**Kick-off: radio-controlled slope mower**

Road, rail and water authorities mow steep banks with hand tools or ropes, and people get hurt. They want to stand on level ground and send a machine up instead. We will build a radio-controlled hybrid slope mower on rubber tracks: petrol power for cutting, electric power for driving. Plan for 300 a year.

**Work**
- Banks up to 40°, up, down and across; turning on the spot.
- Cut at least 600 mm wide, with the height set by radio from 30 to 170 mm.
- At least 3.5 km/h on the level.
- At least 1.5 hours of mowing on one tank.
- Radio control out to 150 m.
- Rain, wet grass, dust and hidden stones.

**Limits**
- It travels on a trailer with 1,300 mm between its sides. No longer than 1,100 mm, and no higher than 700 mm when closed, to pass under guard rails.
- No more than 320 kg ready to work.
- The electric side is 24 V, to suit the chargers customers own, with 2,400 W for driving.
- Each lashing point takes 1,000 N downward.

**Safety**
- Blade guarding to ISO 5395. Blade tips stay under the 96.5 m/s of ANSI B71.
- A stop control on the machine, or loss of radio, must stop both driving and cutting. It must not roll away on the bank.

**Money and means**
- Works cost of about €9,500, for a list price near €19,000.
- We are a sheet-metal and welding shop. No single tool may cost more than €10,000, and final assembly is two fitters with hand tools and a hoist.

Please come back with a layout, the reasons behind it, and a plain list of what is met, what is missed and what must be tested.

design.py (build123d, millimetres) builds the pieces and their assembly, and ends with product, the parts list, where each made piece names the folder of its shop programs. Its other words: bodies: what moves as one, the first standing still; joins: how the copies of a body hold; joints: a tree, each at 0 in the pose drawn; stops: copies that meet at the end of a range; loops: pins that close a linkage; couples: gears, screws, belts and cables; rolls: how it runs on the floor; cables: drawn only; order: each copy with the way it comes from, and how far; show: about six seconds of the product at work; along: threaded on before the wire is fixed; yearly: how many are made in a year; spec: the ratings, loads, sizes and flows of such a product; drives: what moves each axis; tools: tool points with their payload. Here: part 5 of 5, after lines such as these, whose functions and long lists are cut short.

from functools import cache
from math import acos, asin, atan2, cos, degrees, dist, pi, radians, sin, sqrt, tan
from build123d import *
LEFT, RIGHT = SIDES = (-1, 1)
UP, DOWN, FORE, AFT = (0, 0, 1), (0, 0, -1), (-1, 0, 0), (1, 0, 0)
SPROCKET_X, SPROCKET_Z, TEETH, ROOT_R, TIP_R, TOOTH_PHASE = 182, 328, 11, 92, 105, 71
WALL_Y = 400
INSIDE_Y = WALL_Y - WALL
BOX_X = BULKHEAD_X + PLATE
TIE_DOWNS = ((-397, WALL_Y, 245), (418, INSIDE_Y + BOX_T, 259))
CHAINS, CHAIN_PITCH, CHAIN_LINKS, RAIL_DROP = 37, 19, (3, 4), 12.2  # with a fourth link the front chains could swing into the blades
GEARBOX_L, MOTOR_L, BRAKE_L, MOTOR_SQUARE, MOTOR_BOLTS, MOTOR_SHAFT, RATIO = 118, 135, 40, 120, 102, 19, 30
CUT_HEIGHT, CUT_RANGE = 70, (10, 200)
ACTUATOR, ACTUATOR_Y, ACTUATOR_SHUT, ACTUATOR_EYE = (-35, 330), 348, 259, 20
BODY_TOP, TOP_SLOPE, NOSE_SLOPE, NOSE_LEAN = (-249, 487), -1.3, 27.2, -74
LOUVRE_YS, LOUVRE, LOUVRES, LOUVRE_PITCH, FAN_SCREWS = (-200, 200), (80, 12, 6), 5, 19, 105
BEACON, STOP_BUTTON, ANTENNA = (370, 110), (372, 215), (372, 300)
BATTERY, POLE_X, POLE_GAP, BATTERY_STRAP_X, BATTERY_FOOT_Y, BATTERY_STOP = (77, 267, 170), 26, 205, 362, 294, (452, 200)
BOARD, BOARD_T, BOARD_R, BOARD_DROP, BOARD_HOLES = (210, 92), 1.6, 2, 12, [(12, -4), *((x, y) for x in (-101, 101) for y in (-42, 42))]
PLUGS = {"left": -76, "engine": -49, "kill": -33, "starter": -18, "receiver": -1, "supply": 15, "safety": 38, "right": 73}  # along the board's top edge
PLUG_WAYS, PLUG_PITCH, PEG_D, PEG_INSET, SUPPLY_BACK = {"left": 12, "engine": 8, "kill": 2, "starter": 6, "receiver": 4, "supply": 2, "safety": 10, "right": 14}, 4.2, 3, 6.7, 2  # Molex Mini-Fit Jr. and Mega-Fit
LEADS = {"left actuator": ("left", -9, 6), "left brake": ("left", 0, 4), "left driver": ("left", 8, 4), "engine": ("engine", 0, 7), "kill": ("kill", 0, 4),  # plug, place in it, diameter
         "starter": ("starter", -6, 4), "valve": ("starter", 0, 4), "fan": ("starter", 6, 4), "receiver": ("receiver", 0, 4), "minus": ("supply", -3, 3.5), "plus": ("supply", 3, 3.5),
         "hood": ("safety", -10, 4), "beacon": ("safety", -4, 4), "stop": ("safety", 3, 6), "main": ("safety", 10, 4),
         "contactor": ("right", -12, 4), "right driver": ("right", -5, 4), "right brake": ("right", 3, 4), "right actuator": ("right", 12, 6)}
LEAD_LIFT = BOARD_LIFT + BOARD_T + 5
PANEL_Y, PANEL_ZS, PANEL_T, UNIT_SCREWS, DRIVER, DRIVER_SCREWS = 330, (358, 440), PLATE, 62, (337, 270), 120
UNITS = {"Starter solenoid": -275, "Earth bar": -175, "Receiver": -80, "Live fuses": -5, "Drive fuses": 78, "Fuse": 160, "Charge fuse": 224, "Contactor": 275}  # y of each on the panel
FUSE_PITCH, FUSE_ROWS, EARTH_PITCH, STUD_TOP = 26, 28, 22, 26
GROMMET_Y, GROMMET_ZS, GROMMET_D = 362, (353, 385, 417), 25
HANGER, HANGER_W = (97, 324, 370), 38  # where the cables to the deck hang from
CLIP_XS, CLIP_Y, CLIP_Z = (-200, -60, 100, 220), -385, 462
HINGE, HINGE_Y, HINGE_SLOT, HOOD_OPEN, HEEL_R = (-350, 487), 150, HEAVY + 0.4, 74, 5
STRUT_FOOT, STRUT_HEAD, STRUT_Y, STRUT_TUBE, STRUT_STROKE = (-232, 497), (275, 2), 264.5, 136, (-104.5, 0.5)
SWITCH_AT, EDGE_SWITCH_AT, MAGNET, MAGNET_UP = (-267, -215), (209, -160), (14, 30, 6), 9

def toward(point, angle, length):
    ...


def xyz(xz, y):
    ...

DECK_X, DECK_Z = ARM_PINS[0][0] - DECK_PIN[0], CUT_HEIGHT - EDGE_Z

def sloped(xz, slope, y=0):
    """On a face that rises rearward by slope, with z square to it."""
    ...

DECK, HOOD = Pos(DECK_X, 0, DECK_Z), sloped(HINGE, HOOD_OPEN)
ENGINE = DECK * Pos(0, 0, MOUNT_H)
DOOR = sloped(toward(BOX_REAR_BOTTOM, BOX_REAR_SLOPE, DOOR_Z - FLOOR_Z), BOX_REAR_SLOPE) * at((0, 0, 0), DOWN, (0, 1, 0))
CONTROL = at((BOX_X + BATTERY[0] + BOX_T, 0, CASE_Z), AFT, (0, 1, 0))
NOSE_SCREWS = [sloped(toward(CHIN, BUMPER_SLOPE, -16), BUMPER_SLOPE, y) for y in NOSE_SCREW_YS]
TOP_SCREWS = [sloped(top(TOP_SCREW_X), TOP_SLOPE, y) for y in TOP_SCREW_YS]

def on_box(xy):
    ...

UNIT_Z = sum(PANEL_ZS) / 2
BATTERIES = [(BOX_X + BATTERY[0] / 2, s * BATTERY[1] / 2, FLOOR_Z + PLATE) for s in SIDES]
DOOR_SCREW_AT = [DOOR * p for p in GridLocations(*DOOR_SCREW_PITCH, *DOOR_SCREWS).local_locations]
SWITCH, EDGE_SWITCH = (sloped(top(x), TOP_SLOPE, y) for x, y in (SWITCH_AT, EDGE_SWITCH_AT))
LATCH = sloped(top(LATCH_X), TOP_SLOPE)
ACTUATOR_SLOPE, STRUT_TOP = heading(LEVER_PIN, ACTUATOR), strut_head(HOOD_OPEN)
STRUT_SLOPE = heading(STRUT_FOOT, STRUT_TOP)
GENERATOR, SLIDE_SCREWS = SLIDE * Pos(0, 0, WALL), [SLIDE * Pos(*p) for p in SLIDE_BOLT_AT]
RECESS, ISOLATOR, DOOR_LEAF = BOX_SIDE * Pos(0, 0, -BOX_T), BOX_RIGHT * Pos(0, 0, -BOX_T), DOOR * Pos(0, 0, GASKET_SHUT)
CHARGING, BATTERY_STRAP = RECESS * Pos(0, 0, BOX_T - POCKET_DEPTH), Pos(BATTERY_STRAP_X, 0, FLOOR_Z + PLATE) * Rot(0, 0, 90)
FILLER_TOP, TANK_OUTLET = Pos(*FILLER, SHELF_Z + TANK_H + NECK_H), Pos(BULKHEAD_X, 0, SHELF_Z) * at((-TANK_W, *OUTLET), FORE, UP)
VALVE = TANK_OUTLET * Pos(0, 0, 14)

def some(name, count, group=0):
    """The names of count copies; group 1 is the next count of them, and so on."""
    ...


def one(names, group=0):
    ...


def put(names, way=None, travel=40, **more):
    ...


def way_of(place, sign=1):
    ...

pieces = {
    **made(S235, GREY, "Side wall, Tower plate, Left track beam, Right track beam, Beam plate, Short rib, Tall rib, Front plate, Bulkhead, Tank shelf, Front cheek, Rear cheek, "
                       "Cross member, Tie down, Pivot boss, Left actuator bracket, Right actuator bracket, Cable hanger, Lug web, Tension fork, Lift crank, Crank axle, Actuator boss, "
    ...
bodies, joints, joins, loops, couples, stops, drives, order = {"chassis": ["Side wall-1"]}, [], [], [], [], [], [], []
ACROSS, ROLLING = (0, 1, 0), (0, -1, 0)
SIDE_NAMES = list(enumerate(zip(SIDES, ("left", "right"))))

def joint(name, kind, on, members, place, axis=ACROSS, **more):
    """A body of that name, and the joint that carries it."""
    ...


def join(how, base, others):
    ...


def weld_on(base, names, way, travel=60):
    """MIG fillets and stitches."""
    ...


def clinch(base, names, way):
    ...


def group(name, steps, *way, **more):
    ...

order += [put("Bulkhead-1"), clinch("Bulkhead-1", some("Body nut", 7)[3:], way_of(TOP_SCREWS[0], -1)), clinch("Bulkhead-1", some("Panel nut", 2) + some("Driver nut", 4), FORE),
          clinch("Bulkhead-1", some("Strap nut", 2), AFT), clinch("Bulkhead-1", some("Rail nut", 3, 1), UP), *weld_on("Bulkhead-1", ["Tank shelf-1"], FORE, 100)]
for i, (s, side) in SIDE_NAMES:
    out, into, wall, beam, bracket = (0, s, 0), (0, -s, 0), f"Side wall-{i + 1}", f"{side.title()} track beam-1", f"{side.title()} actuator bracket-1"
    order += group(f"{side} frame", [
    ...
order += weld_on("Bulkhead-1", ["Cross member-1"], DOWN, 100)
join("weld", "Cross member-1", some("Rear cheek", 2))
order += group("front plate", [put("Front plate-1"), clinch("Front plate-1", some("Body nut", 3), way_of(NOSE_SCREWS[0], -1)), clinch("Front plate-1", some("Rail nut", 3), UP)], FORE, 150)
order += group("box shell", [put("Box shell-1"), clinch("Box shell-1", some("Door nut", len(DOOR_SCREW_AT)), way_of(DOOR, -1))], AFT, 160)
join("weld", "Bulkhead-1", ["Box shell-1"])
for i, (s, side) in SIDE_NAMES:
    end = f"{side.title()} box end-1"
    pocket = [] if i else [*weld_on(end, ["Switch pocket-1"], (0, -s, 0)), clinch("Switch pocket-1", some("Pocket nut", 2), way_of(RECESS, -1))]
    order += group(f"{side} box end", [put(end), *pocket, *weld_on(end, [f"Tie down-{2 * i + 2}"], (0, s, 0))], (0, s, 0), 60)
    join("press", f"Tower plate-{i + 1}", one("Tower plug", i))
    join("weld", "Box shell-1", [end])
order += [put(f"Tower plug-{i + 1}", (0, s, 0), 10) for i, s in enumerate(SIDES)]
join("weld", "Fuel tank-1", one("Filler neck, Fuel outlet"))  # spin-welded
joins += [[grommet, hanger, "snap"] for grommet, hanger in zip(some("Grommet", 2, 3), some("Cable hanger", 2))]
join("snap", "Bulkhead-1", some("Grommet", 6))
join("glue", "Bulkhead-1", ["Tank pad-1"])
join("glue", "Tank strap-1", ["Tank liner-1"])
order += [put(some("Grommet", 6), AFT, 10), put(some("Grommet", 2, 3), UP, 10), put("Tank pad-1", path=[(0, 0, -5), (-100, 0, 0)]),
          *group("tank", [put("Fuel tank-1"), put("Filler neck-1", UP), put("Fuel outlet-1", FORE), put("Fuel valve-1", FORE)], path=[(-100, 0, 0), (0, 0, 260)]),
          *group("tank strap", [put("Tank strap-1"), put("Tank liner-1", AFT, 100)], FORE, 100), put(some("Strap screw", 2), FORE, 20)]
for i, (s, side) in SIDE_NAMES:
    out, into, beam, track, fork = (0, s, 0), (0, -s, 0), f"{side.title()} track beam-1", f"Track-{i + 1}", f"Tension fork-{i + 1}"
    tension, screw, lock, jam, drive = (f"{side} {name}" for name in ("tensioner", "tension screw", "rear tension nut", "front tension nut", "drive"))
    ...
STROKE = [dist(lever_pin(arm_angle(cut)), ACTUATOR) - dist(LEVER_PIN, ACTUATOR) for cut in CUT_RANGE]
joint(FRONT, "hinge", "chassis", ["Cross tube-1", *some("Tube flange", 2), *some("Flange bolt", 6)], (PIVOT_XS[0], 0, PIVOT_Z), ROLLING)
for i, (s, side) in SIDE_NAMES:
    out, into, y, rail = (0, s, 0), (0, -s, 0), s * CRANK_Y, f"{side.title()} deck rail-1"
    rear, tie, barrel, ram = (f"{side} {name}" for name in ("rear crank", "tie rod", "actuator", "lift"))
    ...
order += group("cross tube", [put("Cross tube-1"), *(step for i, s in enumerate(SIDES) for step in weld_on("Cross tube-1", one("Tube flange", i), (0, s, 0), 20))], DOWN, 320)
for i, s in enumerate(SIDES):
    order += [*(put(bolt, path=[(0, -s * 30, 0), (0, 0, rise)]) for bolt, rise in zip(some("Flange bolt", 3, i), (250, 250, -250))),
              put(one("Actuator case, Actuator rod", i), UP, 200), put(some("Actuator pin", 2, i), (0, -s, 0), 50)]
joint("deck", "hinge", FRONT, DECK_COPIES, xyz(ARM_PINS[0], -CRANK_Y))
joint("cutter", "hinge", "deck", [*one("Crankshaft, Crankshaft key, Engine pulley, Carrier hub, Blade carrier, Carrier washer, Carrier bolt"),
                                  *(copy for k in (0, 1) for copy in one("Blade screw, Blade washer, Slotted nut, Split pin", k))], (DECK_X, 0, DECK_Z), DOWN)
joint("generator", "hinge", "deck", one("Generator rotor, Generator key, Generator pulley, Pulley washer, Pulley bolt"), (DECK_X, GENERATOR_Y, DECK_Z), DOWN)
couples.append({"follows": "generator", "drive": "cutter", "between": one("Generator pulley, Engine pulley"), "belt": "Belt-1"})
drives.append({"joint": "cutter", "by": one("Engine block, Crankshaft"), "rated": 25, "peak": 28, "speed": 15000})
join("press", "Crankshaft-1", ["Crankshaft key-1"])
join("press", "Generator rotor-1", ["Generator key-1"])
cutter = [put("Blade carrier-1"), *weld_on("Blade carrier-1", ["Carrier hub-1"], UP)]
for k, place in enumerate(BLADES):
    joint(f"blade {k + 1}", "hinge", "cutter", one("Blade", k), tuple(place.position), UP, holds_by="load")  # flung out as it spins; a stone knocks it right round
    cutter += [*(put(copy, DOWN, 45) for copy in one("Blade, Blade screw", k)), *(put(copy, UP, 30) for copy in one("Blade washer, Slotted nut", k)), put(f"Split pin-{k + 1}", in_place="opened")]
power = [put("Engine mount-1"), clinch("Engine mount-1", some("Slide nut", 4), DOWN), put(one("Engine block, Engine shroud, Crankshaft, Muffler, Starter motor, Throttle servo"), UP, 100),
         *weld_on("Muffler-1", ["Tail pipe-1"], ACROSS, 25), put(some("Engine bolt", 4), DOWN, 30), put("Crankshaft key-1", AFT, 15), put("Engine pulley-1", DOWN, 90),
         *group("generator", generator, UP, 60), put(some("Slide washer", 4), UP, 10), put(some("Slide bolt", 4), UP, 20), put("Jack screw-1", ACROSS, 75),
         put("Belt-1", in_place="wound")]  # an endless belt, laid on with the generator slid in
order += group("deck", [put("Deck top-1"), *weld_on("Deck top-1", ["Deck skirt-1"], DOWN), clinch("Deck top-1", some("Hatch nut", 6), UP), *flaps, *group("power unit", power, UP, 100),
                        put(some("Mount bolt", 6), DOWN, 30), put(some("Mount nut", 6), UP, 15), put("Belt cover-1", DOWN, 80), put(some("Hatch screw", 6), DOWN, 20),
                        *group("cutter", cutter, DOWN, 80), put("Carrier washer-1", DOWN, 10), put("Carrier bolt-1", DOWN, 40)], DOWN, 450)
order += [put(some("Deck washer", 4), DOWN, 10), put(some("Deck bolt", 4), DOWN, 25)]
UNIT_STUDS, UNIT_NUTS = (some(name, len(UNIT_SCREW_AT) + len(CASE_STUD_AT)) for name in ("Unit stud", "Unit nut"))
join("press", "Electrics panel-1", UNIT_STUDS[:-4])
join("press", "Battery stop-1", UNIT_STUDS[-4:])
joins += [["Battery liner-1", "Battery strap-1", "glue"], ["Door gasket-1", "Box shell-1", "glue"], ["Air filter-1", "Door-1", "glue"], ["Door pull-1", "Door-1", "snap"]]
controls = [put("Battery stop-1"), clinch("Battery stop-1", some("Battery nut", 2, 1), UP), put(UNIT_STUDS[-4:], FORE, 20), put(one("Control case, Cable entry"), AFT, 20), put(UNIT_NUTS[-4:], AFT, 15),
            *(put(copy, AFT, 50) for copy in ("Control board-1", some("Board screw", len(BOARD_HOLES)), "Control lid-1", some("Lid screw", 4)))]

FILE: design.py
order += [put(one("Beacon base, Beacon lens"), way_of(on_box(BEACON))), put(one("Antenna, Stop button"), way_of(on_box(BEACON)), 45),
          put([*some("Roof nut", 2), "Stop button nut-1"], path=[way_of(on_box(BEACON), -80), (200, 0, 0)]),
          *group("electrics", [put("Electrics panel-1"), put(UNIT_STUDS[:-4], FORE, 20), put([f"{name}-1" for name in UNITS], AFT, 20), put(UNIT_NUTS[:-4], AFT, 15)], path=[(1, 0, 0), (0, 0, -60), (220, 0, 0)]),
          put(some("Panel screw", 2), AFT, 15), *(put(f"Motor driver-{i + 1}", path=[(20, 0, 0), (0, -s * 60, 0), (0, 0, 20), (200, 0, 0)]) for i, s in enumerate(SIDES)),
          put(some("Driver screw", 4), path=[(60, 0, 0), (0, 0, 25), (150, 0, 0)]),
          put("Charging socket-1", way_of(RECESS), 60), put(some("Pocket screw", 2), way_of(RECESS), 35),
          put("Main switch-1", path=[way_of(ISOLATOR, -40), (0, -60, 0), (150, 0, 0)]), put(some("Isolator screw", 2), way_of(ISOLATOR), 15),
          *(put(battery, path=[(6, 0, 0), (0, 0, 3), (54, 0, 0), (0, 0, 23), (150, 0, 0)]) for battery in some("Battery", 2)),
          *group("battery strap", [put("Battery strap-1"), clinch("Battery strap-1", some("Battery nut", 2), UP), put("Battery liner-1", DOWN, 180)], path=[(80, 0, 0), (0, 0, 26), (100, 0, 0)]),
          *group("controls", controls, path=[(0, 0, 26), (100, 0, 0)]), put(some("Battery screw", 4), DOWN, 20), put("Door gasket-1", way_of(DOOR), 10),
          *group("door", [put("Door-1"), put("Door pull-1", way_of(DOOR), 20), put(one("Fan, Air filter"), way_of(DOOR, -1)), put(some("Fan screw", 4), way_of(DOOR), 20)], way_of(DOOR), 60), put(some("Door screw", len(DOOR_SCREW_AT)), way_of(DOOR), 20)]

# Body shell, guards and covers
LID, SLOPE = way_of(TOP_SCREWS[0]), way_of(NOSE_SCREWS[0])
shell = [put("Nose-1"), *weld_on("Nose-1", some("Hinge bracket", 2), UP)]
for i, (s, side) in SIDE_NAMES:
    panel, grille = f"{side.title()} side panel-1", f"{side.title()} nose grille-1"
    shell += [*weld_on("Nose-1", [panel], AFT, 100), *weld_on("Nose-1", [grille], (-0.7, 0.7 * s, -0.2)), *weld_on(panel, one("Deck lug", i), UP)]
    join("weld", panel, [grille, "Rear deck-1"])
shell.append(put("Rear deck-1", UP))
for i, (s, side) in SIDE_NAMES:
    panel = f"{side.title()} side panel-1"
    shell += [clinch(panel, [f"Body nut-{8 + i}", *some("Cover nut", 4, i)], (0, -s, 0)), clinch(panel, some("Cover nut", 2, 4 + i) + ([] if i else some("Cover nut", 2, 6)), way_of(LATCH, -1))]
shell.append(clinch("Rear deck-1", ["Latch stop-1"], way_of(LATCH, -1)) | {"travel": 25})
join("glue", "Rear deck-1", some("Hood buffer", 2))
join("glue", "Left side panel-1", some("Cable clip", 4))
shell.append(put(some("Cable clip", 4), ACROSS, 15))
shell += [put(copy, LID, 25) for copy in (one("Hood switch, Edge switch"), some("Switch screw", 2), some("Hood buffer", 2), *one("Latch post, Latch, Latch spring, Latch pin"))]
shell.append(put(one("Latch nut, Edge switch nut"), way_of(LATCH, -1), 25))
order += [*group("body", shell, UP, 300), put(some("Body screw", 3), SLOPE, 20), put(some("Body screw", 7)[3:], LID, 20), put("Fuel cap-1", UP, 30)]
for i, (s, side) in SIDE_NAMES:
    order += [put(f"{side.title()} cover-1", path=[(0, s * 8, 0), (0, 0, 260)]), put([f"Ear screw-{i + 1}", *some("Cover screw", 4, i)], (0, s, 0), 20), put(some("Cover screw", 2, 4 + i), LID, 20)]
    chains, rail, rod = some(("Front chain", "Rear chain")[i], CHAINS), f"Curtain rail-{i + 1}", f"Curtain rod-{i + 1}"
    order += group(f"curtain {i + 1}", [put(rail), put(chains, DOWN, 30), put(rod, ACROSS, 780), *(put(f"Rod nut-{2 * i + e + 1}", (0, way, 0), 15) for e, way in enumerate(SIDES))], DOWN, 200)
order += [put(some("Rail screw", 6), DOWN, 15), put(some("Front buffer", 2), SLOPE), put(some("Buffer screw", 4), SLOPE, 35), put(some("Buffer nut", 4), way_of(NOSE_SCREWS[0], -1), 12)]

# Hood
SHUT = TOP_SLOPE - HOOD_OPEN
joint("hood", "hinge", "chassis", [*one("Hood, Hood front, Hood rear, Hood bar"), *some("Hood stiffener", 2), *some("Hood magnet", 2), *some("Hinge arm", 2), *some("Hood lug", 2), *some("Hood loop", 2), *some("Strut pin", 2, 1), *some("Pin nut", 2, 1)],
      xyz(HINGE, 0), ROLLING, range=[SHUT, 0], holds_by=one("Strut tube, Strut rod"))
joint("latch", "hinge", "chassis", ["Latch-1"], tuple(LATCH.position), LID, range=[-90, 0], holds_by=one("Latch spring, Latch"))
stops += [{"joint": "latch", "at": angle, "between": one("Latch, Latch stop")} for angle in (-90, 0)]
stops += [{"joint": "hood", "at": SHUT, "between": one("Hood rear, Hood buffer")}, {"joint": "hood", "at": 0, "between": one("Hinge arm, Nose")}]  # open, the struts end their stroke too
FORWARD = xyz(toward((0, 0), HOOD_OPEN, -1), 0)
UNDER = way_of(HOOD, -1)
hood = [put("Hood-1"), *weld_on("Hood-1", ["Hood front-1"], FORWARD), *weld_on("Hood-1", ["Hood rear-1"], [-v for v in FORWARD]), *weld_on("Hood-1", ["Hood bar-1", *some("Hood stiffener", 2)], UNDER),
        *weld_on("Hood bar-1", some("Hinge arm", 2), FORWARD)]
join("weld", "Hood front-1", ["Hood bar-1", *some("Hinge arm", 2)])
for i, (s, side) in SIDE_NAMES:
    hood += weld_on("Hood-1", one("Hood lug", i), (0, -s, 0), 20) + weld_on("Hood-1", one("Hood loop", i), (0, s, 0), 20)  # the stainless loop with 309L filler
joins += [["Hood magnet-1", "Hood bar-1", "glue"], ["Hood magnet-2", "Hood rear-1", "glue"]]
order += group("hood", [*hood, put(some("Hood magnet", 2), UNDER)], UP, 100)
for i, (s, side) in SIDE_NAMES:
    joint(f"{side} strut rod", "hinge", "chassis", one("Strut rod", i), xyz(STRUT_FOOT, s * STRUT_Y))
    joint(f"{side} strut", "slide", f"{side} strut rod", one("Strut tube, Strut end", i), xyz(STRUT_TOP, s * STRUT_Y), xyz(toward((0, 0), STRUT_SLOPE, 1), 0), range=STRUT_STROKE)
    loops.append({"between": [f"{side} strut", "hood"], "at": xyz(STRUT_TOP, s * STRUT_Y), "axis": ACROSS})
    order += [put(f"Hinge pin-{i + 1}", (0, s, 0), 25), put(one("Strut tube, Strut end, Strut rod", i), (1, 0, 0.3), 80), put(f"Strut pin-{i + 1}", (0, s, 0), 30), put(f"Strut pin-{i + 3}", (0, -s, 0), 30),
              put(f"Pin nut-{i + 1}", path=[(0, -s * 7, 0), (100, 0, 100)]), put(f"Pin nut-{i + 3}", (0, s, 0), 12), put(f"Pin nut-{i + 5}", path=[(0, -s * 7, 0), (-200, 0, 0)])]
order += [put(some("Track", 2), in_place="wound")]  # endless tracks, levered on with the forks drawn back


def cable(d, colour, corners, body=None, beyond=()):
    """Through corners on the chassis, each bent to 3.2 d; then, after a free loop, through corners on another body."""
    through = []
    for name, run in (("chassis", corners), (body, beyond)):
        points = [Vector(p) for p in run]
        ways = [(b - a).normalized() for a, b in zip(points, points[1:])]
        for k, way in enumerate(ways):
            before, after = (3.2 * d * tan(radians(way.get_angle(ways[j]) / 2)) if 0 <= j < len(ways) else 0 for j in (k - 1, k + 1))
            through += [[name, [round(v, 1) for v in p], [round(v, 3) for v in way]] for p in (points[k] + way * before, points[k + 1] - way * after)]
    return {"d": d, "finish": f"{colour} rubber", "through": through}


def spot(place, *local):
    return tuple((place * Pos(*local)).position)


def lead(name, z, corners, *more, colour="black"):
    """From its plug on the board up through the cable entry to the height z, and on through corners."""
    plug, place, d = LEADS[name]
    start = spot(CONTROL, PLUGS[plug] + place, BOARD[1] / 2 - BOARD_DROP - 6 - SUPPLY_BACK * (plug == "supply"), LEAD_LIFT)
    return cable(d, colour, [start, (*start[:2], z), *corners], *more)


def through_grommet(side, row, dy, dz, back, front):
    return [(x, side * (GROMMET_Y + dy), GROMMET_ZS[row] + dz) for x in (back, front)]


def through_hanger(side, dx, dy, above):
    return [(HANGER[0] + dx, side * (HANGER[1] + dy), z) for z in (above, HANGER[2] - 35)]


def studs(unit, pitch, length, count=2, dz=0):
    """The ends of a unit's row of studs, from left to right."""
    return [(BOX_X + PANEL_T + length, UNITS[unit] + (k - (count - 1) / 2) * pitch, UNIT_Z + dz) for k in range(count)]


def back(stud, x):
    return [stud, (x, *stud[1:])]


def onto(stud, x):
    return back(stud, x)[::-1]


(MINUS, LINK_A), (LINK_B, PLUS) = ([(x + POLE_X, y + k * POLE_GAP / 2, z + BATTERY[2] - 6) for k in SIDES] for x, y, z in BATTERIES)
(FUSE_OUT, FUSE_IN), (CONTACTOR_IN, CONTACTOR_OUT), (START_OUT, START_IN) = studs("Fuse", 51, 28), studs("Contactor", 30, 56), studs("Starter solenoid", 24, 52)
(LIVE_BAR, LIVE_FUSED), (DRIVE_BAR, DRIVE_FUSED) = ([studs(unit, FUSE_PITCH, STUD_TOP, ways, k * FUSE_ROWS / 2) for k in (1, -1)] for unit, ways in (("Live fuses", 3), ("Drive fuses", 2)))
EARTH, (CHARGE_OUT, CHARGE_IN) = studs("Earth bar", EARTH_PITCH, STUD_TOP, 6), (studs("Charge fuse", 0, 20, 1, dz)[0] for dz in (-12, 0))
CHARGE, MAIN = [spot(CHARGING, k * 7, 0, -26) for k in SIDES], [[spot(ISOLATOR, k * 15, 0, z) for z in (-60, -100)] for k in SIDES]
DRIVER_TOP, LANE_X = DRIVER[1] + DRIVER_SCREWS / 2 - 8, spot(CONTROL, 0, 0, LEAD_LIFT)[0]

# Rails; no stud takes more than two lugs
#   Battery, 24 V: two 12 V 32 Ah blocks in series, by 25 mm2 through the 150 A fuse and the main switch to the bar of the live fuses, and back from the earth bar.
#     The charging socket feeds the battery with 10 A by 2.5 mm2, through its 15 A fuse.
#   Generator, 28 V 90 A: by 16 mm2 through a 100 A live fuse, so that its lead is dead with the main switch off. That switch's auxiliary contact opens first and stops the engine.
#   Drive, 24 V 2 x 60 A: by 25 mm2 through the contactor to the drive fuses, then 70 A and 10 mm2 to each motor driver. The 150 A peaks flow only in the phases, at low speed.
#   Starter, 24 V 80 A for seconds: through a 70 A live fuse and the solenoid to the starter motor by 10 mm2, and back by the engine's earth cable.
#   Control, 24 V 11 A: through the 23 A live fuse to the board by 2.5 mm2; the board has a 15 A fuse, and makes 5 V 3 A and 3.3 V 0.1 A.
#   Safe, 24 V 10 A: the control rail behind the stop button and the guard relay, in whose coil lie both hood switches, the main switch's auxiliary contact
#     and a watchdog of its own on the board, which opens when valid radio signals stop for 0.5 s. Without it the
#     contactor drops, the brakes set, starter and actuators are dead, the ignition is earthed, and both fuel valves shut: a broken wire stops the engine by one way or the other.
# The cables to the deck are tied above and below their hanger's grommet; the loop under it lasts for the whole lift. The bulkhead's grommets are closed round the cables with sealant.
# Loads and sensors; each plug of the board latches, and fits no header but its own
#   Track motors: three 10 mm2 phases and a Hall cable from their driver, which takes speed and direction from the board's left or right plug and returns speed pulses.
#   Brakes (0.6 A each), contactor coil (0.4 A), starter solenoid (1.5 A), tank valve (0.4 A) and beacon (0.2 A): a low-side switch and a twin cable each; the fan (0.2 A) runs with the control rail.
#   Deck actuators (3 A each): a MOSFET bridge with a shunt on the board, and a five-core cable with the potentiometer. The controller keeps both at one stroke, and stops both if either draws too much.
#   Engine: a screened cable for the speed pulse, the throttle servo and the carburettor's fuel-cut solenoid (0.3 A); the magneto's earthing lead has a cable and a plug of its own.
#   Stop button, hood switches, auxiliary contact and receiver (5 V, S.Bus): a cable each. The antenna's coax goes to the receiver; the gyro is on the board.
# Both fuel hoses are clipped at each end.
cables = [
    cable(9, "red", [LINK_A, (*LINK_A[:2], 380), (*LINK_B[:2], 380), LINK_B]),
    cable(9, "red", [PLUS, (*PLUS[:2], 392), FUSE_IN]),
    cable(9, "red", [*back(FUSE_OUT, 410), (410, MAIN[0][1][1], UNIT_Z), *MAIN[0][::-1]]),
    cable(9, "red", [*MAIN[1], (*MAIN[1][1][:2], 413), *onto(LIVE_BAR[2], MAIN[1][1][0])]),
    cable(9, "red", [*back(LIVE_BAR[1], 425), (425, CONTACTOR_IN[1], 413), CONTACTOR_IN]),
    cable(9, "red", [CONTACTOR_OUT, (452, CONTACTOR_OUT[1], UNIT_Z), (452, 160, UNIT_Z), *onto(DRIVE_BAR[1], 400)]),
    cable(9, "black", [MINUS, (*MINUS[:2], UNIT_Z), EARTH[0]]),
    cable(7, "red", [*back(DRIVE_FUSED[0], 440), (440, -250, 385), (356, -308, 372), (356, -308, DRIVER_TOP)]),
    cable(7, "red", [*back(DRIVE_FUSED[1], 425), (425, 250, 385), (356, 312, 368), (356, 312, DRIVER_TOP)]),
    cable(7, "black", [*back(EARTH[1], 425), (425, -280, 385), (366, -322, 368), (366, -322, DRIVER_TOP)]),
    cable(7, "black", [*back(EARTH[3], 452), (452, 250, 378), (366, 322, 368), (366, 322, DRIVER_TOP)]),
    cable(7, "red", [*back(LIVE_FUSED[0], 412), (412, -150, 410), *onto(START_IN, 412)]),
    cable(7, "red", [START_OUT, (398, -322, 412), *through_grommet(LEFT, 2, -3.6, -3.5, 358, 290), *through_hanger(LEFT, -3.5, -3.6, 447)], "deck",
          [spot(ENGINE, *p) for p in ((104, -205, 122), (104, -205, 148), (49, -165, 148))]),
    cable(7, "black", [*back(EARTH[2], 402), (402, -316, 422), *through_grommet(LEFT, 2, 3.6, -3.5, 362, 290), *through_hanger(LEFT, -3.5, 3.6, 447)], "deck",
          [spot(ENGINE, *p) for p in ((112, -200, 117), (112, -200, 142), (69, -82, 142))]),
    lead("engine", 418, [(412, -300, 424), *through_grommet(LEFT, 2, -2.8, 3.8, 362, 290), *through_hanger(LEFT, 3.8, -2.8, 455)], "deck",
         [spot(ENGINE, *p) for p in ((96, -215, 117), (96, -215, 142), (-16, -205, 142), (-36, -101, 142))]),
    lead("kill", 425, [(405, -305, 429), *through_grommet(LEFT, 2, 3.4, 3.6, 358, 290), *through_hanger(LEFT, 3.6, 3.4, 455)], "deck",
         [spot(ENGINE, *p) for p in ((88, -208, 125), (88, -208, 155), (-8, -195, 155), (-20, -105, 155))]),
    cable(3, "black", [], "deck", [spot(ENGINE, -46, -98, 130), spot(ENGINE, -75, -170, 104), spot(ENGINE, -100, -170, 104)]),  # to the throttle servo
    cable(3, "black", [], "deck", [spot(ENGINE, *p) for p in ((-60, -94, 100), (-110, -120, 62), (-176, -120, 62))]),  # to the fuel-cut solenoid
    cable(8, "red", [*back(LIVE_FUSED[1], 398), (398, 120, 420), (401, 322, 420), *through_grommet(RIGHT, 2, -4.2, 0, 360, 290), *through_hanger(RIGHT, 0, -4.2, 450)], "deck",
          [spot(GENERATOR, *p) for p in ((104, -20, 140), (104, -20, 180), (24, -10, 180), (24, -10, 150))]),
    cable(8, "black", [*back(EARTH[4], 412), (412, 120, 424), (412, 322, 424), *through_grommet(RIGHT, 2, 4.2, 0, 366, 290), *through_hanger(RIGHT, 0, 4.2, 450)], "deck",
          [spot(GENERATOR, *p) for p in ((104, -6, 140), (104, -6, 180), (24, 10, 180), (24, 10, 150))]),
    lead("plus", 392, onto(LIVE_FUSED[2], 385), colour="red"),
    lead("minus", 368, [(400, -100, 390), *onto(EARTH[5], 380)]),
    cable(3.5, "red", [CHARGE[1], (CHARGE[1][0], -310, 370), (385, -240, 370), *onto(CHARGE_OUT, 385)]),
    cable(3.5, "red", [*back(CHARGE_IN, 384), *onto(FUSE_IN, 384)]),
    cable(3.5, "black", [CHARGE[0], (CHARGE[0][0], -310, 374), (380, -240, 380), *onto(EARTH[5], 380)]),
    lead("stop", 374, [(376, STOP_BUTTON[1] - 4, 374), spot(on_box(STOP_BUTTON), 0, 0, -36)]),
    lead("main", 362, [(LANE_X, 310, 362), spot(ISOLATOR, 0, -18, -40)]),
    lead("beacon", 406, [(368, 70, 412), (368, BEACON[1], 412), spot(on_box(BEACON), 0, 0, -12)]),
    lead("fan", 370, [(LANE_X + 10, 110, 370), (456, 115, 340), spot(DOOR_LEAF, LOUVRE_YS[1] - 60, 35, -12)]),
    lead("contactor", 368, [(386, 225, 370), (350, 246, 376), (346, UNITS["Contactor"] - 24, UNIT_Z)]),
    lead("starter", 378, [(378, -238, 380), (345, UNITS["Starter solenoid"] + 21, 392)]),
    lead("receiver", 396, onto(studs("Receiver", 0, 20, 1)[0], 380)),
    cable(3, "black", [(348, UNITS["Receiver"] + 17, 418), (351, -52, 420), (351, -48, 437), (351, 312, 437), (372, 338, 412), (369, ANTENNA[1] + 6, 412), spot(on_box(ANTENNA), 0, 0, -12)]),
    lead("hood", 362, [(LANE_X, -262, 362), (392, -305, 388), *through_grommet(LEFT, 1, 3, 4, 352, 295), (255, CLIP_Y, CLIP_Z), (190, CLIP_Y, CLIP_Z), spot(EDGE_SWITCH, 2, -5.5, -18)]),
    cable(4, "black", [spot(EDGE_SWITCH, -2, -5.5, -18), *((x, CLIP_Y, CLIP_Z) for x in (150, SWITCH_AT[0])), (*SWITCH_AT, CLIP_Z), spot(SWITCH, 0, 0, 0)]),
    lead("valve", 390, [(405, -300, 392), *through_grommet(LEFT, 1, 0, 0.5, 356, 290), (240, -335, 408), (240, -80, 408), spot(VALVE, 75, 0, 20), spot(VALVE, 48, 0, 20)]),
    cable(8, "black", [spot(VALVE, 0, 0, 56), spot(VALVE, 0, 0, 84), spot(VALVE, 40, 0, 84)], "deck",  # fuel hose, valve to pump
          [spot(ENGINE, *p) for p in ((150, -110, 122), (150, -110, 28), (100, -125, 28), (-23, -125, 28))]),
    cable(8, "black", [], "deck", [spot(ENGINE, *p) for p in ((-67, -125, 28), (-100, -125, 28), (-190, -190, 68), (-190, -134, 68))]),  # fuel hose, pump to carburettor
]

for s, side in zip(SIDES, ("left", "right")):
    motor_y, box_top = s * (INSIDE_Y - GEARBOX_L - 45), SPROCKET_Z + 69  # the motor's terminal box
    for colour, (dx, dy, dz) in zip(("red", "yellow", "blue"), ((3.5, 3.5, -3.5), (-3.5, 3.5, 3.5), (3.5, -3.5, 3.5))):
        phase = through_grommet(s, 0, dy, dz, 355 + dx, 278 + dx)
        cables.append(cable(7, colour, [(*phase[0][:2], DRIVER_TOP), *phase, (238 + dx, phase[0][1], 425 + dz), (SPROCKET_X + 2 * dx, s * (300 + dy), 425 + dz),
                                        (SPROCKET_X + 2 * dx, motor_y + s * 2 * dy, 425 + dz), (SPROCKET_X + 2 * dx, motor_y + s * 2 * dy, box_top)]))
    cables += [
        cable(5, "grey", [(348, s * 340, DRIVER_TOP), (352, s * 340, 360), *through_grommet(s, 1, -4, -3, 352, 290), (228, s * 335, 405), (228, motor_y, 390), (SPROCKET_X + 20, motor_y, 390)]),
        lead(f"{side} driver", 358, [(LANE_X, s * 270, 357), (385, s * 318, 350), (360, s * 332, 345), (360, s * 332, DRIVER_TOP)], colour="grey"),
        lead(f"{side} brake", 352, [(LANE_X, s * 262, 352), (392, s * 305, 381), *through_grommet(s, 1, -3.5, 4, 350, 290), (236, s * 328, 398), (236, s * 123, 398), (SPROCKET_X + 30, s * 123, SPROCKET_Z + 31)]),
        lead(f"{side} actuator", 352, [(LANE_X - 7, s * 262, 346), (392, s * 305, 374), *through_grommet(s, 1, 3.5, -3, 354, 295), (255, s * 386, 400), (60, s * 386, 400)], f"{side} actuator",
             [spot(sloped(ACTUATOR, ACTUATOR_SLOPE, s * ACTUATOR_Y), x, 0, 44) for x in (0, -14)]),
    ]

product = {
    "name": "Remote-controlled tracked slope mower",
    "yearly": 300,
    "pieces": pieces, "bodies": bodies, "joins": joins, "joints": joints, "stops": stops, "loops": loops, "couples": couples, "drives": drives, "cables": cables, "order": order,
    "rolls": {"along": FORE, "wheels": [["left rear idler", "Idler-3"], ["right rear idler", "Idler-4"]], "driven_by": "left rear idler"},  # it runs on its tracks, which the sprockets drive and these idlers follow
    "tools": [{"on": "Blade carrier-1", "at": (DECK_X, 0, CUT_HEIGHT), "payload_kg": 0}],
    "show": [{"move": {"hood": SHUT}, "seconds": 1}, {"move": {"latch": -90}, "seconds": 0.4}, {"move": {"left lift": STROKE[1]}, "seconds": 1},
             {"move": {"left lift": STROKE[0] / 2, "cutter": 540}, "seconds": 1}, {"move": {"left drive": 400, "right drive": 400, "cutter": 3600}, "seconds": 3, "steady": True}],
    "spec": {"grams": 285000, "size": [990, 1150, None], "volts": 24, "watts": 2400,
             "flows": [{"of": "petrol", "bar": 0.02, "in": spot(FILLER_TOP, 0, 0, -8), "out": spot(VALVE, 0, 0, 53), "bore": 3}],
             "loads": [{"joint": "left drive", "newton_metres": 250}, {"joint": "cutter", "newton_metres": 28}, {"on": "Tie down-1", "newtons": 1000, "way": DOWN, "at": (TIE_DOWNS[0][0], -WALL_Y - 22, TIE_DOWNS[0][2])}]},
}
